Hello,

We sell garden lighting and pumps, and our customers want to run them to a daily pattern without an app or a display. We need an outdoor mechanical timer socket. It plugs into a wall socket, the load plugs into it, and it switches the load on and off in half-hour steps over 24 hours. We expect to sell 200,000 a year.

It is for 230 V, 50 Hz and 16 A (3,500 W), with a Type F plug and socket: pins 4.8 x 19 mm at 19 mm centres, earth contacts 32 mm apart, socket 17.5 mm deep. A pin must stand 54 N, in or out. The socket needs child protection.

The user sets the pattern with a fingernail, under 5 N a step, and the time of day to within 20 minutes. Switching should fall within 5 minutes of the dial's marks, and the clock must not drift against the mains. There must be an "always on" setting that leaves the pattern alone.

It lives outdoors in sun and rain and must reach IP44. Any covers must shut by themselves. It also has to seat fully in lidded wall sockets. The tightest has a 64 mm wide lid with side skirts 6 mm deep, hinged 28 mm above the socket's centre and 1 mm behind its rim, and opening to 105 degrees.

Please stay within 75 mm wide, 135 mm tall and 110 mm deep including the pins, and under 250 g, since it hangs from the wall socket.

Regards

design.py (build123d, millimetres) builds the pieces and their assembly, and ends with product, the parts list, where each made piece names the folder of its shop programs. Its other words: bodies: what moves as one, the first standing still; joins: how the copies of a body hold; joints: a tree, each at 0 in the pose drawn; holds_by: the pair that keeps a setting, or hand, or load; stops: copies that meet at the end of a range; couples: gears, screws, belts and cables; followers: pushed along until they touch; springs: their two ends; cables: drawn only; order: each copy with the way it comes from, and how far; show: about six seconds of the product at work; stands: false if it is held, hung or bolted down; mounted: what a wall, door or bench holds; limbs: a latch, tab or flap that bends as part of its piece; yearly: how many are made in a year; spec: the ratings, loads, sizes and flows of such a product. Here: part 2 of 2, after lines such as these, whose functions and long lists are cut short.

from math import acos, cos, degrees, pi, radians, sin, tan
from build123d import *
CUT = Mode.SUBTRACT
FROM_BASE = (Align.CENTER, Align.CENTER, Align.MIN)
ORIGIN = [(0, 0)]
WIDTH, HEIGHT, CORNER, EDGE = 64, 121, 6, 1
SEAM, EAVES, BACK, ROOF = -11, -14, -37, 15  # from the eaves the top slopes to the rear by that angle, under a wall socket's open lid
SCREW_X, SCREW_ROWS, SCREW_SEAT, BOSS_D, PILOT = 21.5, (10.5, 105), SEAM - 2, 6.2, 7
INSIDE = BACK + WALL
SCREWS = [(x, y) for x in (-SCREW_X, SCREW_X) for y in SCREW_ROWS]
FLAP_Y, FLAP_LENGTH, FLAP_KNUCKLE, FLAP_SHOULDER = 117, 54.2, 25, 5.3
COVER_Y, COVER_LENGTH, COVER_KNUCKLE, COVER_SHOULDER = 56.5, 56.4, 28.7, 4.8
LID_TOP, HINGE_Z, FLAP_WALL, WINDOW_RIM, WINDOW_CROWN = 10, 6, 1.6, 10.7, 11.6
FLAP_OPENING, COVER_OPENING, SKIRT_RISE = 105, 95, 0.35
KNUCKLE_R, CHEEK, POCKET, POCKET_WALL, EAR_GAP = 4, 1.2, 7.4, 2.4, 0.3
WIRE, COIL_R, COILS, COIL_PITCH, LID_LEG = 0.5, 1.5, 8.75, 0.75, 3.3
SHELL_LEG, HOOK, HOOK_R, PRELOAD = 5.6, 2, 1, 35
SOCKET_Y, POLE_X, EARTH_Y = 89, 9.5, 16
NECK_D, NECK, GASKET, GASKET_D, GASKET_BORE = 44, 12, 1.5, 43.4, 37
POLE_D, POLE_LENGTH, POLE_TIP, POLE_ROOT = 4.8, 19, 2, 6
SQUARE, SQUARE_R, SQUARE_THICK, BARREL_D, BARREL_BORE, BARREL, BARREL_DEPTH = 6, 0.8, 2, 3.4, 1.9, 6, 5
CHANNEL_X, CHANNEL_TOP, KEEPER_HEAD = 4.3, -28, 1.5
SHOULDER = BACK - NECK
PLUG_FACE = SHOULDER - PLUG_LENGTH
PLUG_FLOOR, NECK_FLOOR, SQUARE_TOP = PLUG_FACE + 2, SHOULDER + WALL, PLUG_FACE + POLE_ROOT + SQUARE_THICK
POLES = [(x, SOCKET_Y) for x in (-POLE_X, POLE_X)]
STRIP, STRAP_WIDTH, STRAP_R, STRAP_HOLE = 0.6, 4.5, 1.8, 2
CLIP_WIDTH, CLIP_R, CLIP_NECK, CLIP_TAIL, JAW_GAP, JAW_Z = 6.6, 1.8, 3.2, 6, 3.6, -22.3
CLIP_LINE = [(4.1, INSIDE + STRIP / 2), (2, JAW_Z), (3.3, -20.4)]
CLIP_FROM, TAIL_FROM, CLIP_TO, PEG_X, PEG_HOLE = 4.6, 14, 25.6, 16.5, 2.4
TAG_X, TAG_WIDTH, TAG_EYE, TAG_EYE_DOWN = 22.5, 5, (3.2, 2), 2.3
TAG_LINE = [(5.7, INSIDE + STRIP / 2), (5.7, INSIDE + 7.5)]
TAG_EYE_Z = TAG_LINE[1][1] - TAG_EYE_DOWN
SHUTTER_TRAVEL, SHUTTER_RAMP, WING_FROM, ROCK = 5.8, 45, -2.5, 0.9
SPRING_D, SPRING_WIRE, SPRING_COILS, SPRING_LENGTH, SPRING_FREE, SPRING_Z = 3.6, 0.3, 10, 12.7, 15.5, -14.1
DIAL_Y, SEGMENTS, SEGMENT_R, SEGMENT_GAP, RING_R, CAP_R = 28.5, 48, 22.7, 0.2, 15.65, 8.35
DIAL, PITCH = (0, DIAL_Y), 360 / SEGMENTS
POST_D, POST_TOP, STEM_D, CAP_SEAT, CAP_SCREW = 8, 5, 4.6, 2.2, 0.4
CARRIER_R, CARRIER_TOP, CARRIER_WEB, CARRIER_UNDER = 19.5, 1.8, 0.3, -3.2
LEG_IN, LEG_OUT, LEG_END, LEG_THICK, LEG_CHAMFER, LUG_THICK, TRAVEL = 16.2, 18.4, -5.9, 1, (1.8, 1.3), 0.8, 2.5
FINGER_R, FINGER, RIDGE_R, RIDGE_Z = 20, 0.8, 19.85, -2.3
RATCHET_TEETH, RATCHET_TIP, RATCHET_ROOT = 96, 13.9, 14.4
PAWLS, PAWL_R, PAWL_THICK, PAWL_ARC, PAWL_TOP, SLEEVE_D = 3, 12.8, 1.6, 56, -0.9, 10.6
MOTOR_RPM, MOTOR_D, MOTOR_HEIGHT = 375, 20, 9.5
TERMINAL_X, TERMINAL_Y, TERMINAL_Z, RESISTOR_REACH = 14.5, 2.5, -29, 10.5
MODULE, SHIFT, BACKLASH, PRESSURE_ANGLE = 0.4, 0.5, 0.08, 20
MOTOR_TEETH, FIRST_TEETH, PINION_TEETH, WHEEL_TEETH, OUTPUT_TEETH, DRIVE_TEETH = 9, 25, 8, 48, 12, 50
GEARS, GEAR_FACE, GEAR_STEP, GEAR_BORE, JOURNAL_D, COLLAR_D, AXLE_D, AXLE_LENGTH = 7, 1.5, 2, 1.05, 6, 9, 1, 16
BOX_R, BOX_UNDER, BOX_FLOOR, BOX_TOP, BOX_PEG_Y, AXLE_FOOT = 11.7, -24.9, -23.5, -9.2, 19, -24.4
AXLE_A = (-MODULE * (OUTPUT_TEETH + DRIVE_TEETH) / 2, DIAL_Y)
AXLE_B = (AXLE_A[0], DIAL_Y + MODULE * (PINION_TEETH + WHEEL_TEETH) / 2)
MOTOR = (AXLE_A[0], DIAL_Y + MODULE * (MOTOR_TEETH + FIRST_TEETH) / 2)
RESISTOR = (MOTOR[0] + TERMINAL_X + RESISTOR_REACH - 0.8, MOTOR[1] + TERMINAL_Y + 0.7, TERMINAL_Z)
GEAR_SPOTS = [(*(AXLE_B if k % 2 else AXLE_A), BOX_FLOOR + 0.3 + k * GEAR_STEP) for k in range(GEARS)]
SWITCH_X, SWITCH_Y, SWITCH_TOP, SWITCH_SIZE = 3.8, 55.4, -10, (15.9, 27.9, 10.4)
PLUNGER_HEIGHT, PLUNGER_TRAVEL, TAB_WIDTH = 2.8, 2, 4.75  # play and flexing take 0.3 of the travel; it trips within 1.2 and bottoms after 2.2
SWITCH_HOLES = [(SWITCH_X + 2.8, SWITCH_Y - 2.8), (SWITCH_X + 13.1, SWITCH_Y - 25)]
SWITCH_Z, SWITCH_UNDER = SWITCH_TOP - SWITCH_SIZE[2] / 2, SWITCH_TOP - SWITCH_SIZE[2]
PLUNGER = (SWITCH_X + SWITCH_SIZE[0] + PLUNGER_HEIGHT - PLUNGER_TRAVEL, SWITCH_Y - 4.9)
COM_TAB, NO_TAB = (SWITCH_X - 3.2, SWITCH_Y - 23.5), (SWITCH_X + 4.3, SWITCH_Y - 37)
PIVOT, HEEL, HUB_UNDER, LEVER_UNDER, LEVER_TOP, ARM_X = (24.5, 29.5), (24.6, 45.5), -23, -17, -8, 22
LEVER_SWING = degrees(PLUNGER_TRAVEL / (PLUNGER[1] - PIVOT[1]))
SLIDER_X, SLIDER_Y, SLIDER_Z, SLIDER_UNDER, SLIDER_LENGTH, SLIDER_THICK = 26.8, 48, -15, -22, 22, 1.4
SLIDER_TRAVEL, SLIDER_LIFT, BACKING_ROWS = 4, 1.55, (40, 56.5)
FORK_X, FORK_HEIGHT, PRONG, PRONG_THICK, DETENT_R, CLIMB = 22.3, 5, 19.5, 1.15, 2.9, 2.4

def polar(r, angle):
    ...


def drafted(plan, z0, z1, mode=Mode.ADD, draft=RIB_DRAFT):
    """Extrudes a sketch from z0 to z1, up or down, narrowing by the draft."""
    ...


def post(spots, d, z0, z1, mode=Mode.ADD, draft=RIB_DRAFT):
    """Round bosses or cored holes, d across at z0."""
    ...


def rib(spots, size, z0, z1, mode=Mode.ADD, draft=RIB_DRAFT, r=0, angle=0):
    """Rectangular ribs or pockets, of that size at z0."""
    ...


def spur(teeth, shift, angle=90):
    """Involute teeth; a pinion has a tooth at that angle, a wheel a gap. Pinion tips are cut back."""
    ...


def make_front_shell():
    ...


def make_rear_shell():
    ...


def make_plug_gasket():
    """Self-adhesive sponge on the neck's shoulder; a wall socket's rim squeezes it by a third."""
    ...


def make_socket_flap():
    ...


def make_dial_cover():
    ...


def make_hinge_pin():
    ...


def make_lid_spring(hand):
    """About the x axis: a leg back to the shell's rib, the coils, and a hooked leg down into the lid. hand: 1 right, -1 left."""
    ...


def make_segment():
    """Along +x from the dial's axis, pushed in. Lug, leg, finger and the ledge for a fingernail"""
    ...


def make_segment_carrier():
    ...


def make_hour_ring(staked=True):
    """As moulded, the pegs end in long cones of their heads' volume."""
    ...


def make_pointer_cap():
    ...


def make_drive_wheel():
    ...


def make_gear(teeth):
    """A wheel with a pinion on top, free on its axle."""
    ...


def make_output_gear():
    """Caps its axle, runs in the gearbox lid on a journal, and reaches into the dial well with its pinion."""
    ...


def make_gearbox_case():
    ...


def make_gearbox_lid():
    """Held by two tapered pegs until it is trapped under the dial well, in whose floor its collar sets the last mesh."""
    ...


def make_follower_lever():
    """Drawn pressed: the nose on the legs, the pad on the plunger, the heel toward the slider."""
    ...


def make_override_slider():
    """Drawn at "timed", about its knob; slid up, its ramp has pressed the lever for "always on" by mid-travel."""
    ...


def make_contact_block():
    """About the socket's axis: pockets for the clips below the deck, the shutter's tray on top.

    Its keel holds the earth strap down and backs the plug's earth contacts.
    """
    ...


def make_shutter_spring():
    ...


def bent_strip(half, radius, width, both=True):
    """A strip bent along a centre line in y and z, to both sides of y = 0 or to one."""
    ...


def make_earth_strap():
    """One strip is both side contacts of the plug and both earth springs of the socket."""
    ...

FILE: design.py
def make_socket_clip():
    with BuildPart() as clip:
        with Locations((POLE_X, 0)):
            add(bent_strip(CLIP_LINE, CLIP_R, CLIP_WIDTH))
        with BuildSketch(Plane.XY.offset(INSIDE)):
            for start, width in ((CLIP_FROM, CLIP_NECK), (TAIL_FROM, CLIP_TAIL)):
                with Locations((start, 0)):
                    Rectangle(CLIP_TO - start, width, align=(Align.MIN, Align.CENTER))
            with Locations((PEG_X, 0)):
                Circle(PEG_HOLE / 2, mode=CUT)
        extrude(amount=STRIP)
        # an upright tag, whose eye takes a load wire and a motor wire
        with Locations((TAG_X, 0)):
            add(bent_strip(TAG_LINE, CLIP_R, TAG_WIDTH, both=False))
        with BuildSketch(Plane.XZ), Locations((TAG_X, TAG_EYE_Z)):
            SlotOverall(*TAG_EYE)
        extrude(amount=-TAG_LINE[0][0] - STRIP, mode=CUT)
    return clip.part


def make_plug_pin():
    """CEE 7/4, 4.8 x 19 from the plug's face at z = 0; inside, a square against turning and pulling, and a crimp barrel for 1.5 mm2."""
    with BuildPart() as pin:
        post(ORIGIN, POLE_D, -POLE_LENGTH, POLE_ROOT, draft=0)
        fillet(pin.edges().group_by(Axis.Z)[0], POLE_TIP)
        foot = POLE_ROOT + SQUARE_THICK
        rib(ORIGIN, (SQUARE, SQUARE), POLE_ROOT, foot, draft=0, r=SQUARE_R)
        post(ORIGIN, BARREL_D, foot, foot + BARREL, draft=0)
        post(ORIGIN, BARREL_BORE, foot + BARREL, foot + BARREL - BARREL_DEPTH, CUT, 0)
    return pin.part


def make_pin_keeper():
    """Stands on a pin's square, under the contact block, and takes the push of plugging in; its head parts the pin from the clip."""
    under = INSIDE - KEEPER_HEAD
    with BuildPart() as keeper:
        rib([(-0.2, 0)], (9.9, 12.8), under, INSIDE, draft=0, r=1)
        rib([(0, y) for y in (-5.7, 5.7)], (CLIP_WIDTH, 1.4), INSIDE, INSIDE + STRIP, draft=0)
        # a stem round the barrel, slotted for the wire
        post(ORIGIN, 7, under, SQUARE_TOP)
        post(ORIGIN, BARREL_D + 0.6, SQUARE_TOP, under, CUT)
        rib([(0, -2.5)], (3.2, 5), SQUARE_TOP, under, CUT)
    return keeper.part


# Bought parts, drawn simply
def make_motor():
    with BuildPart() as motor:
        post(ORIGIN, MOTOR_D, BOX_UNDER, BOX_UNDER - MOTOR_HEIGHT, draft=0)
        rib([(MOTOR_D / 2, 0)], (5, 8), BOX_UNDER - 1, TERMINAL_Z - 3, draft=0)
        rib([(TERMINAL_X, -TERMINAL_Y), (TERMINAL_X, TERMINAL_Y)], (4.4, 0.6), TERMINAL_Z - 1.2, TERMINAL_Z + 1.2, draft=0)
        post(ORIGIN, 2.06, BOX_UNDER, BOX_UNDER - 7, CUT, 0)
    return motor.part


def make_motor_rotor():
    with BuildPart() as rotor:
        post(ORIGIN, 2, BOX_UNDER - 7, BOX_FLOOR, draft=0)
        drafted(spur(MOTOR_TEETH, SHIFT, 270), BOX_UNDER + 0.1, GEAR_SPOTS[0][2] + GEAR_FACE + 0.2, draft=0)
    return rotor.part


def make_microswitch():
    with BuildPart() as switch:
        rib([(SWITCH_X + SWITCH_SIZE[0] / 2, SWITCH_Y - SWITCH_SIZE[1] / 2)], SWITCH_SIZE[:2], SWITCH_TOP, SWITCH_UNDER, draft=0, r=1.5)
        post(SWITCH_HOLES, 3.1, SWITCH_TOP, SWITCH_UNDER, CUT, 0)
        with Locations((COM_TAB[0], COM_TAB[1] + 3.9, SWITCH_Z), (NO_TAB[0], NO_TAB[1] + 3.9, SWITCH_Z)):
            Box(0.8, 11.8, TAB_WIDTH)
        with Locations((SWITCH_X - 1.5, COM_TAB[1] + 9.4, SWITCH_Z)):
            Box(3.4, 0.8, TAB_WIDTH)
        with Locations((PLUNGER[0], PLUNGER[1], SWITCH_Z)):
            Box(8.3, 2.9, 3.9, align=(Align.MAX, Align.CENTER, Align.CENTER), mode=CUT)
    return switch.part


def make_switch_plunger():
    with BuildPart() as plunger:
        Box(8, 2.8, 3.8, align=(Align.MAX, Align.CENTER, Align.CENTER))
        fillet(plunger.edges().filter_by(Axis.Z).group_by(Axis.X)[-1], 0.6)
    return plunger.part


def make_resistor():
    with BuildPart() as resistor:
        Cylinder(2.25, 12)
        fillet(resistor.edges().filter_by(GeomType.CIRCLE), 1)
        Cylinder(0.4, 2 * RESISTOR_REACH)
    return resistor.part


def make_gear_axle():
    with BuildPart() as axle:
        Cylinder(AXLE_D / 2, AXLE_LENGTH, align=FROM_BASE)
        chamfer(axle.edges().filter_by(GeomType.CIRCLE), 0.1)
    return axle.part


def make_screw(d, length):
    with BuildPart() as screw:
        with BuildSketch(Plane.XZ):
            Polygon((0, -length), (0.1 * d, -length), (d / 2, 0.8 * d - length), (d / 2, 0), (0.95 * d, 0), (0.95 * d, 0.48 * d),
                    (0.62 * d, 0.83 * d), (0, 0.83 * d), align=None)
        revolve(axis=Axis.Z)
    return screw.part


UPRIGHT = Rot(90, 0, 0)
FRONT, REAR, UP, LEFT, RIGHT = [0, -1, 0], [0, 1, 0], [0, 0, 1], [-1, 0, 0], [1, 0, 0]
# each lid spring: its lid, the hinge's height, its hand, and the x of its first coil
LID_SPRINGS = [(lid, y, hand, hand * (knuckle - CHEEK - 0.4)) for hand in (1, -1) for lid, y, knuckle in (("flap", FLAP_Y, FLAP_KNUCKLE), ("cover", COVER_Y, COVER_KNUCKLE))]


def at(x=0, y=0, z=0):
    return UPRIGHT * Pos(x, y, z)


def point(x, y, z=0):
    return [x, -z, y]

if __name__ == "__main__":
    segment, clip, plug_pin, hinge_pin, axle = make_segment(), make_socket_clip(), make_plug_pin(), make_hinge_pin(), make_gear_axle()
    right_spring, left_spring = make_lid_spring(1), make_lid_spring(-1)
    gear, keeper, case_screw = make_gear(WHEEL_TEETH), make_pin_keeper(), make_screw(2.9, 9.5)
    assembly = Compound(children=[
        at() * make_rear_shell(),  # Rear shell-1
        at() * make_front_shell(),  # Front shell-1
        *[at(*spot, SCREW_SEAT) * Rot(180, 0, 0) * case_screw for spot in SCREWS],  # Case screw
        at(0, FLAP_Y) * make_socket_flap(),  # Socket flap-1
        at(0, COVER_Y) * make_dial_cover(),  # Dial cover-1
        *[at(0, y, HINGE_Z) * Rot(0, 90, 0) * hinge_pin for y in (FLAP_Y, COVER_Y)],  # Hinge pin
        *[at(x, y, HINGE_Z) * right_spring for _, y, _, x in LID_SPRINGS[:2]],  # Right lid spring
        *[at(x, y, HINGE_Z) * left_spring for _, y, _, x in LID_SPRINGS[2:]],  # Left lid spring
        *[at(*DIAL) * Rot(0, 0, k * PITCH) * segment for k in range(SEGMENTS)],  # Segment
        at(*DIAL) * make_segment_carrier(),  # Segment carrier-1
        at(*DIAL) * make_hour_ring(),  # Hour ring-1
        at(*DIAL) * make_pointer_cap(),  # Pointer cap-1
        at(*DIAL, CAP_SCREW) * Rot(180, 0, 0) * make_screw(2.2, 6.5),  # Cap screw-1
        at(*DIAL) * make_drive_wheel(),  # Drive wheel-1
        at() * make_gearbox_case(),  # Gearbox case-1
        at() * make_gearbox_lid(),  # Gearbox lid-1
        *[at(*spot, AXLE_FOOT) * axle for spot in (AXLE_A, AXLE_B)],  # Gear axle
        at(*GEAR_SPOTS[0]) * make_gear(FIRST_TEETH),  # First gear-1
        *[at(*spot) * gear for spot in GEAR_SPOTS[1:-1]],  # Reduction gear
        at(*GEAR_SPOTS[-1]) * make_output_gear(),  # Output gear-1
        at(*MOTOR) * make_motor(),  # Motor-1
        at(*MOTOR) * make_motor_rotor(),  # Motor rotor-1
        at(*RESISTOR) * Rot(0, 90, 0) * make_resistor(),  # Resistor-1
        at() * make_microswitch(),  # Microswitch-1
        at(*PLUNGER, SWITCH_Z) * make_switch_plunger(),  # Switch plunger-1
        at() * make_follower_lever(),  # Follower lever-1
        at(0, SLIDER_Y) * make_override_slider(),  # Override slider-1
        *[at(*spot, PLUG_FACE) * plug_pin for spot in POLES],  # Plug pin
        *[at(*spot) * Rot(0, 0, angle) * keeper for spot, angle in zip(POLES, (180, 0))],  # Pin keeper
        at(0, SOCKET_Y, SHOULDER - GASKET) * make_plug_gasket(),  # Plug gasket-1
        *[at(0, SOCKET_Y) * Rot(0, 0, angle) * clip for angle in (180, 0)],  # Socket clip
        at(0, SOCKET_Y) * make_earth_strap(),  # Earth strap-1
        at(0, SOCKET_Y) * make_contact_block(),  # Contact block-1
        at(0, SOCKET_Y) * make_shutter(),  # Shutter-1
        at(0, SOCKET_Y, SPRING_Z) * Rot(-90, 0, 0) * make_shutter_spring(),  # Shutter spring-1
    ])

WHITE, GREY = "#e6e8f0 plastic", "#36373b plastic"
MOTOR_UNIT = f"synchronous timer motor 50 Hz 5 mA, 24 kilohm coil for 230 V through a 22k resistor, {MOTOR_RPM} rpm, 0.02 mNm, with no-back pawl and {MOTOR_TEETH}-tooth pinion"
SWITCH_UNIT = "V3 microswitch 16 A 250 V, normally open, 1 N, pretravel 1.2, overtravel 1, with return spring"
SEGMENT_COPIES = [f"Segment-{k + 1}" for k in range(SEGMENTS)]
GEAR_COPIES = ["First gear-1", *[f"Reduction gear-{k + 1}" for k in range(GEARS - 2)], "Output gear-1"]
SPRING_COPIES = [f"{hand} lid spring-{k}" for hand in ("Right", "Left") for k in (1, 2)]
# the train from motor to dial: body and joint, copy, the teeth that drive it and its own
TRAIN = [("motor", "Motor rotor-1", None, None), ("gear 1", GEAR_COPIES[0], MOTOR_TEETH, FIRST_TEETH),
         *[(f"gear {k + 1}", GEAR_COPIES[k], PINION_TEETH, WHEEL_TEETH) for k in range(1, GEARS)], ("clock", "Drive wheel-1", OUTPUT_TEETH, DRIVE_TEETH)]
NIGHT = {f"segment {k + 1}": TRAVEL for k in range(8, 20)}
LIDS = [("flap", "Socket flap-1", FLAP_Y, FLAP_OPENING), ("cover", "Dial cover-1", COVER_Y, COVER_OPENING)]
PRONGS = [("inner prong", -1), ("outer prong", 1)]
CRIMP_Z, TAB_Z, TAG_Y = SQUARE_TOP + BARREL, SWITCH_Z - TAB_WIDTH / 2, TAG_LINE[0][0]


def on_dial(r, angle, z=0):
    return point(*(Vector(*DIAL, z) + polar(r, angle)))


def pawl_box(angle):
    xs, ys = zip(*(polar(r, angle + a) for r in (PAWL_R - 1, RATCHET_ROOT + 0.2) for a in range(-1, PAWL_ARC - 12)))
    return [[min(xs), min(ys), CARRIER_UNDER - 0.1], [max(xs), max(ys), PAWL_TOP + 0.1]]


def made(name, material, finish, **more):
    return {name: {"folder": name.lower().replace(" ", "_"), "material": material, "finish": finish, **more}}


def wire(d, colour, *way):
    return {"d": d, "finish": f"{colour} plastic", "through": [["frame", point(*spot), point(*heading)] for spot, heading in way]}


def put(*copies, side=FRONT, travel=60):
    return {"put": list(copies), "from": side, "travel": travel}


product = {
    "name": "Outdoor plug-in 24-hour timer",
    "yearly": 200000,
    "pieces": {
        **made("Rear shell", "PC V0", WHITE),
        **made("Front shell", "PC V0", WHITE),
        **made("Socket flap", "PC V0", WHITE),
        **made("Dial cover", "PC", "clear"),  # a UV-stabilised grade, as are shells and flap
        **made("Hinge pin", "stainless steel 420", "stainless steel"),
        **made("Right lid spring", "stainless spring steel 301", "stainless steel", flexible=True),
        **made("Left lid spring", "stainless spring steel 301", "stainless steel", flexible=True),
        **made("Segment", "acetal (POM)", GREY),
        **made("Segment carrier", "acetal (POM)", WHITE),
        **made("Hour ring", "ASA", WHITE, set=True),
        **made("Pointer cap", "ASA", WHITE),
        **made("Drive wheel", "acetal (POM)", WHITE),
        **made("Gearbox case", "PC V0", "clear"),
        **made("Gearbox lid", "PC V0", "clear"),
        **made("First gear", "acetal (POM)", WHITE),
        **made("Reduction gear", "acetal (POM)", WHITE),
        **made("Output gear", "acetal (POM)", WHITE),
        **made("Follower lever", "acetal (POM)", WHITE),
        **made("Override slider", "acetal (POM)", WHITE),
        **made("Plug pin", "brass C260", "nickel"),  # its barrel is drawn as it is before crimping
        **made("Pin keeper", "PC V0", GREY),
        **made("Plug gasket", "foam", "black rubber"),  # closed-cell EPDM
        **made("Socket clip", "phosphor bronze", "phosphor bronze", flexible=True),
        **made("Earth strap", "phosphor bronze", "phosphor bronze", flexible=True),
        **made("Contact block", "PC V0", GREY),
        **made("Shutter", "PA6 V0", GREY),
        **made("Shutter spring", "stainless steel 304", "stainless steel"),  # hard-drawn spring wire
        "Case screw": {"bought": "TAPPING 2.9x9.5"},
        "Cap screw": {"bought": "TAPPING 2.2x6.5"},
        "Gear axle": {"bought": "ISO2338 1x16"},
        "Motor": {"bought": MOTOR_UNIT, "material": "steel", "finish": "zinc steel", "grams": 12},
        "Motor rotor": {"bought": MOTOR_UNIT, "material": "acetal (POM)", "finish": "black plastic"},
        "Resistor": {"bought": "flameproof metal oxide resistor 22k 2 W 500 V", "material": "ceramic", "finish": "grey paint", "grams": 1},
        "Microswitch": {"bought": SWITCH_UNIT, "material": "PBT-GF30 V0", "finish": "red plastic", "grams": 6},
        "Switch plunger": {"bought": SWITCH_UNIT, "material": "PBT-GF30 V0", "finish": "black plastic", "grams": 0.2},
    },
    "bodies": {
        "frame": ["Rear shell-1"], "flap": ["Socket flap-1"], "cover": ["Dial cover-1"],
        **{name: [copy] for name, copy, _, _ in TRAIN},
        "dial": ["Segment carrier-1", "Hour ring-1"],
        **{f"segment {k + 1}": [copy] for k, copy in enumerate(SEGMENT_COPIES)},
        "lever": ["Follower lever-1"], "plunger": ["Switch plunger-1"], "slider": ["Override slider-1"], "shutter": ["Shutter-1"],
    },
    "joins": [
        *[[f"Hinge pin-{k}", "Front shell-1", "press"] for k in (1, 2)],  # knurled at the trailing end; the knurl is drawn plain
        *[[f"Plug pin-{k}", "Rear shell-1", "press"] for k in (1, 2)],
        ["Plug gasket-1", "Rear shell-1", "glue"],
        *[[copy, "Gearbox case-1", "press"] for copy in ("Motor-1", "Gear axle-1", "Gear axle-2", "Gearbox lid-1")],
        ["Hour ring-1", "Segment carrier-1", "stake"],
        ["Resistor-1", "Motor-1", "solder"],
    ],
    "joints": [
        *[{"name": lid, "type": "hinge", "on": "frame", "moves": lid, "at": point(0, y, HINGE_Z), "axis": LEFT, "range": [0, opening]}
          for lid, _, y, opening in LIDS],
        *[{"name": name, "type": "hinge", "on": "frame", "moves": name, "at": point(*spot), "axis": REAR}
          for (name, *_), spot in zip(TRAIN, [(*MOTOR, BOX_UNDER), *GEAR_SPOTS, DIAL])],
        # the ratchet lets the dial go clockwise only, and the motor runs only that way
        {"name": "set time", "type": "hinge", "on": "clock", "moves": "dial", "at": point(*DIAL), "axis": REAR,
         "holds_by": ["Drive wheel-1", "Segment carrier-1"]},
        *[{"name": f"segment {k + 1}", "type": "slide", "on": "dial", "moves": f"segment {k + 1}", "axis": FRONT, "range": [0, TRAVEL],
           "at": on_dial(LEG_IN, k * PITCH), "holds_by": [copy, "Segment carrier-1"]} for k, copy in enumerate(SEGMENT_COPIES)],
        # released, the lever floats 0.1 degree further, to the slider's low step
        {"name": "lever", "type": "hinge", "on": "frame", "moves": "lever", "at": point(*PIVOT, SWITCH_Z), "axis": REAR, "range": [0, LEVER_SWING]},
        {"name": "plunger", "type": "slide", "on": "frame", "moves": "plunger", "at": point(*PLUNGER, SWITCH_Z), "axis": RIGHT, "range": [0, PLUNGER_TRAVEL]},
        {"name": "override", "type": "slide", "on": "frame", "moves": "slider", "at": point(SLIDER_X, SLIDER_Y, SWITCH_Z), "axis": UP,
         "range": [0, SLIDER_TRAVEL], "holds_by": ["Override slider-1", "Rear shell-1"]},
        {"name": "shutter", "type": "slide", "on": "frame", "moves": "shutter", "at": point(0, SOCKET_Y, SPRING_Z), "axis": UP, "range": [0, SHUTTER_TRAVEL]},
    ],
    "limbs": [
        *[{"name": f"finger {k + 1}", "of": copy, "box": [[CARRIER_R, -2, LEG_END], [SEGMENT_R, 2, CARRIER_TOP - 0.2]],
           "at": on_dial(FINGER_R + FINGER / 2, k * PITCH, CARRIER_TOP), "axis": point(*polar(1, k * PITCH - 90)), "range": [0, 3]} for k, copy in enumerate(SEGMENT_COPIES)],
        *[{"name": name, "of": "Override slider-1", "axis": point(0, 0, -side), "range": [0, 7.2],
           "box": [[FORK_X + 2.5 * (side - 1), SLIDER_LENGTH / 2 + 0.2, SLIDER_UNDER], [FORK_X + 2.5 * (side + 1), SLIDER_LENGTH / 2 + PRONG + 2, SEAM]],
           "at": point(FORK_X + side * (DETENT_R + PRONG_THICK / 2), SLIDER_Y + SLIDER_LENGTH / 2, SLIDER_Z)} for name, side in PRONGS],
        *[{"name": f"pawl {k + 1}", "of": "Drive wheel-1", "box": pawl_box(k * 360 / PAWLS), "at": on_dial(PAWL_R, k * 360 / PAWLS + PAWL_ARC - 9, PAWL_TOP),
           "axis": REAR, "range": [0, 3.4]} for k in range(PAWLS)],
    ],
    "stops": [
        *[{"joint": lid, "at": angle, "between": [copy, "Front shell-1"]} for lid, copy, _, opening in LIDS for angle in (0, opening)],
        *[{"joint": "override", "at": end, "between": ["Override slider-1", "Rear shell-1"]} for end in (0, SLIDER_TRAVEL)],
        *[{"joint": "shutter", "at": end, "between": ["Shutter-1", "Contact block-1"]} for end in (0, SHUTTER_TRAVEL)],
        *[{"joint": f"segment {k + 1}", "at": end, "between": [copy, stop]}
          for k, copy in enumerate(SEGMENT_COPIES) for end, stop in ((0, "Segment carrier-1"), (TRAVEL, "Hour ring-1"))],
    ],
    "couples": [{"follows": b[0], "drive": a[0], "ratio": -b[2] / b[3], "between": [b[1], a[1]]} for a, b in zip(TRAIN, TRAIN[1:])],
    "followers": [  # the switch's own spring returns the plunger, and the plunger the lever
        {"joint": "lever", "between": ["Follower lever-1", *SEGMENT_COPIES, "Override slider-1"], "toward": 1},
        {"joint": "plunger", "between": ["Switch plunger-1", "Follower lever-1"], "toward": 1},
        *[{"joint": f"finger {k + 1}", "between": [f"finger {k + 1}", "Segment carrier-1"], "toward": -1} for k in range(SEGMENTS)],
        *[{"joint": name, "between": [name, "Rear shell-1"], "toward": -1} for name, _ in PRONGS],
        *[{"joint": f"pawl {k + 1}", "between": [f"pawl {k + 1}", "Segment carrier-1"], "toward": -1} for k in range(PAWLS)],
    ],
    "springs": [
        *[{"copy": copy, "from": ["frame", point(x, y - COIL_R, HINGE_Z - SHELL_LEG)],
           "to": [lid, point(x - hand * (COILS * COIL_PITCH + HOOK), y - LID_LEG, HINGE_Z - COIL_R)]} for copy, (lid, y, hand, x) in zip(SPRING_COPIES, LID_SPRINGS)],
        {"copy": "Shutter spring-1", "from": ["shutter", point(0, SOCKET_Y, SPRING_Z)], "to": ["frame", point(0, SOCKET_Y + SPRING_LENGTH, SPRING_Z)]},
    ],
    "cables": [  # 1.5 mm2 for the load and 0.25 for the motor; crimped into the pins, hooked and soldered to tags and tabs
        # one pin to the switch's common tab, its other tab to that pole's clip; the other pin straight to its clip
        wire(2.6, "brown", ((POLE_X, SOCKET_Y, CRIMP_Z), (0, 0, 1)), ((POLE_X, 81, -40), (0, -1, 1)), ((14, 67, -26), (0, -1, 0.3)),
             ((1.5, 55, -24), (-0.2, -1, 0)), ((COM_TAB[0], COM_TAB[1] + 4, TAB_Z), (0, -0.5, 1))),
        wire(2.6, "brown", ((*NO_TAB, TAB_Z), (0, 0, -1)), ((11, 30, -23), (0, 1, 0)), ((15, 50, -23), (0.3, 1, 0)), ((27, 80, -28), (0, 1, 0)),
             ((TAG_X, SOCKET_Y + TAG_Y, TAG_EYE_Z), (0, 1, 0))),
        wire(2.6, "blue", ((-POLE_X, SOCKET_Y, CRIMP_Z), (0, 0, 1)), ((-POLE_X, 97, -40), (0, 0.7, 1)), ((-16, 98, -30), (-1, -0.5, 0)),
             ((-TAG_X, SOCKET_Y - TAG_Y, TAG_EYE_Z), (0, -1, 0))),
        # motor and resistor, ahead of the switch; a shorted coil draws only 10 mA through the resistor
        wire(1.2, "brown", ((*COM_TAB, TAB_Z), (0.3, 0, -1)), ((12, 34, -26), (1, 0, -0.2)), ((RESISTOR[0] + RESISTOR_REACH, *RESISTOR[1:]), (0, 1, -0.3))),
        wire(1.2, "blue", ((MOTOR[0] + TERMINAL_X + 1, MOTOR[1] - TERMINAL_Y, TERMINAL_Z), (0.3, 0, -1)), ((3.5, 40, -33), (0, 1, 0)), ((2, 56, -33), (0.3, 1, 0)),
             ((13, 67, -32), (0, 1, 0)), ((0, 68, -31), (-1, 0, 0)), ((-TAG_X, SOCKET_Y - TAG_Y, TAG_EYE_Z), (0, 1, 0))),
    ],
    "order": [
        {"group": "gearbox", "steps": [
            {"put": ["Gearbox case-1"]}, put("Gear axle-1", "Gear axle-2"), put("Motor-1", "Motor rotor-1", side=REAR),
            *[put(copy) for copy in GEAR_COPIES], put("Gearbox lid-1"), put("Resistor-1", side=RIGHT)]},
        {"group": "dial", "steps": [{"put": ["Segment carrier-1"]}, put(*SEGMENT_COPIES[::2]), put(*SEGMENT_COPIES[1::2]), put("Hour ring-1")]},
        {"group": "flap", "steps": [{"put": ["Socket flap-1"]}, put(*SPRING_COPIES[::2], side=REAR)]},
        {"group": "cover", "steps": [{"put": ["Dial cover-1"]}, put(*SPRING_COPIES[1::2], side=REAR)]},
        {"group": "front", "steps": [
            {"put": ["Front shell-1"]}, put("Drive wheel-1"), put("@dial"), put("Pointer cap-1"), put("Cap screw-1", side=REAR)]},
        # pins, clips and switch are wired on the bench, and go in with their wires
        {"put": ["Rear shell-1"]}, put("Plug pin-1", "Plug pin-2", travel=90), put("Pin keeper-1", "Pin keeper-2"),
        put("Earth strap-1", travel=80), put("Socket clip-1", "Socket clip-2"), put("Contact block-1", travel=80), put("Shutter-1"), put("Shutter spring-1"),
        put("@gearbox"), put("Microswitch-1", "Switch plunger-1"), put("Override slider-1"), put("Follower lever-1"),
        # as the shells are put together, the slider stands at "always on" to hold the nose clear of the legs
        put("@front"), put(*[f"Case screw-{k + 1}" for k in range(len(SCREWS))], side=REAR), put("Plug gasket-1", side=REAR),
        put("@flap"), put("Hinge pin-1", side=RIGHT, travel=70), put("@cover"), put("Hinge pin-2", side=RIGHT, travel=70),
    ],
    "show": [
        {"move": {"cover": COVER_OPENING}, "seconds": 0.8},
        {"move": NIGHT, "seconds": 0.6},
        {"move": {"set time": 6 * PITCH}, "seconds": 0.8},
        {"move": {"override": SLIDER_TRAVEL}, "seconds": 0.3},
        {"move": {"override": 0}, "seconds": 0.3},
        {"move": {"cover": 0}, "seconds": 0.6},
        {"move": {"flap": FLAP_OPENING}, "seconds": 0.7},
        {"move": {"shutter": SHUTTER_TRAVEL}, "seconds": 0.3},
        {"move": {"motor": 6 * 60 * MOTOR_RPM * 360}, "seconds": 2, "steady": True},  # six hours
    ],
    "stands": False,
    "mounted": ["Rear shell-1"],
    # 3,500 W is the load that is switched; the timer itself draws 1.2 W. IP44 is by gasket, laps, gutter and drains, with the flap shut or an IP44 plug under it
    "spec": {"volts": 230, "watts": 3500, "ip": 44, "size": [WIDTH, 98, HEIGHT], "grams": 205,
             "loads": [{"joint": "clock", "newton_metres": 0.06}, {"on": "Plug pin-1", "newtons": 54, "way": REAR}, {"on": "Plug pin-2", "newtons": 54, "way": FRONT}]},
}
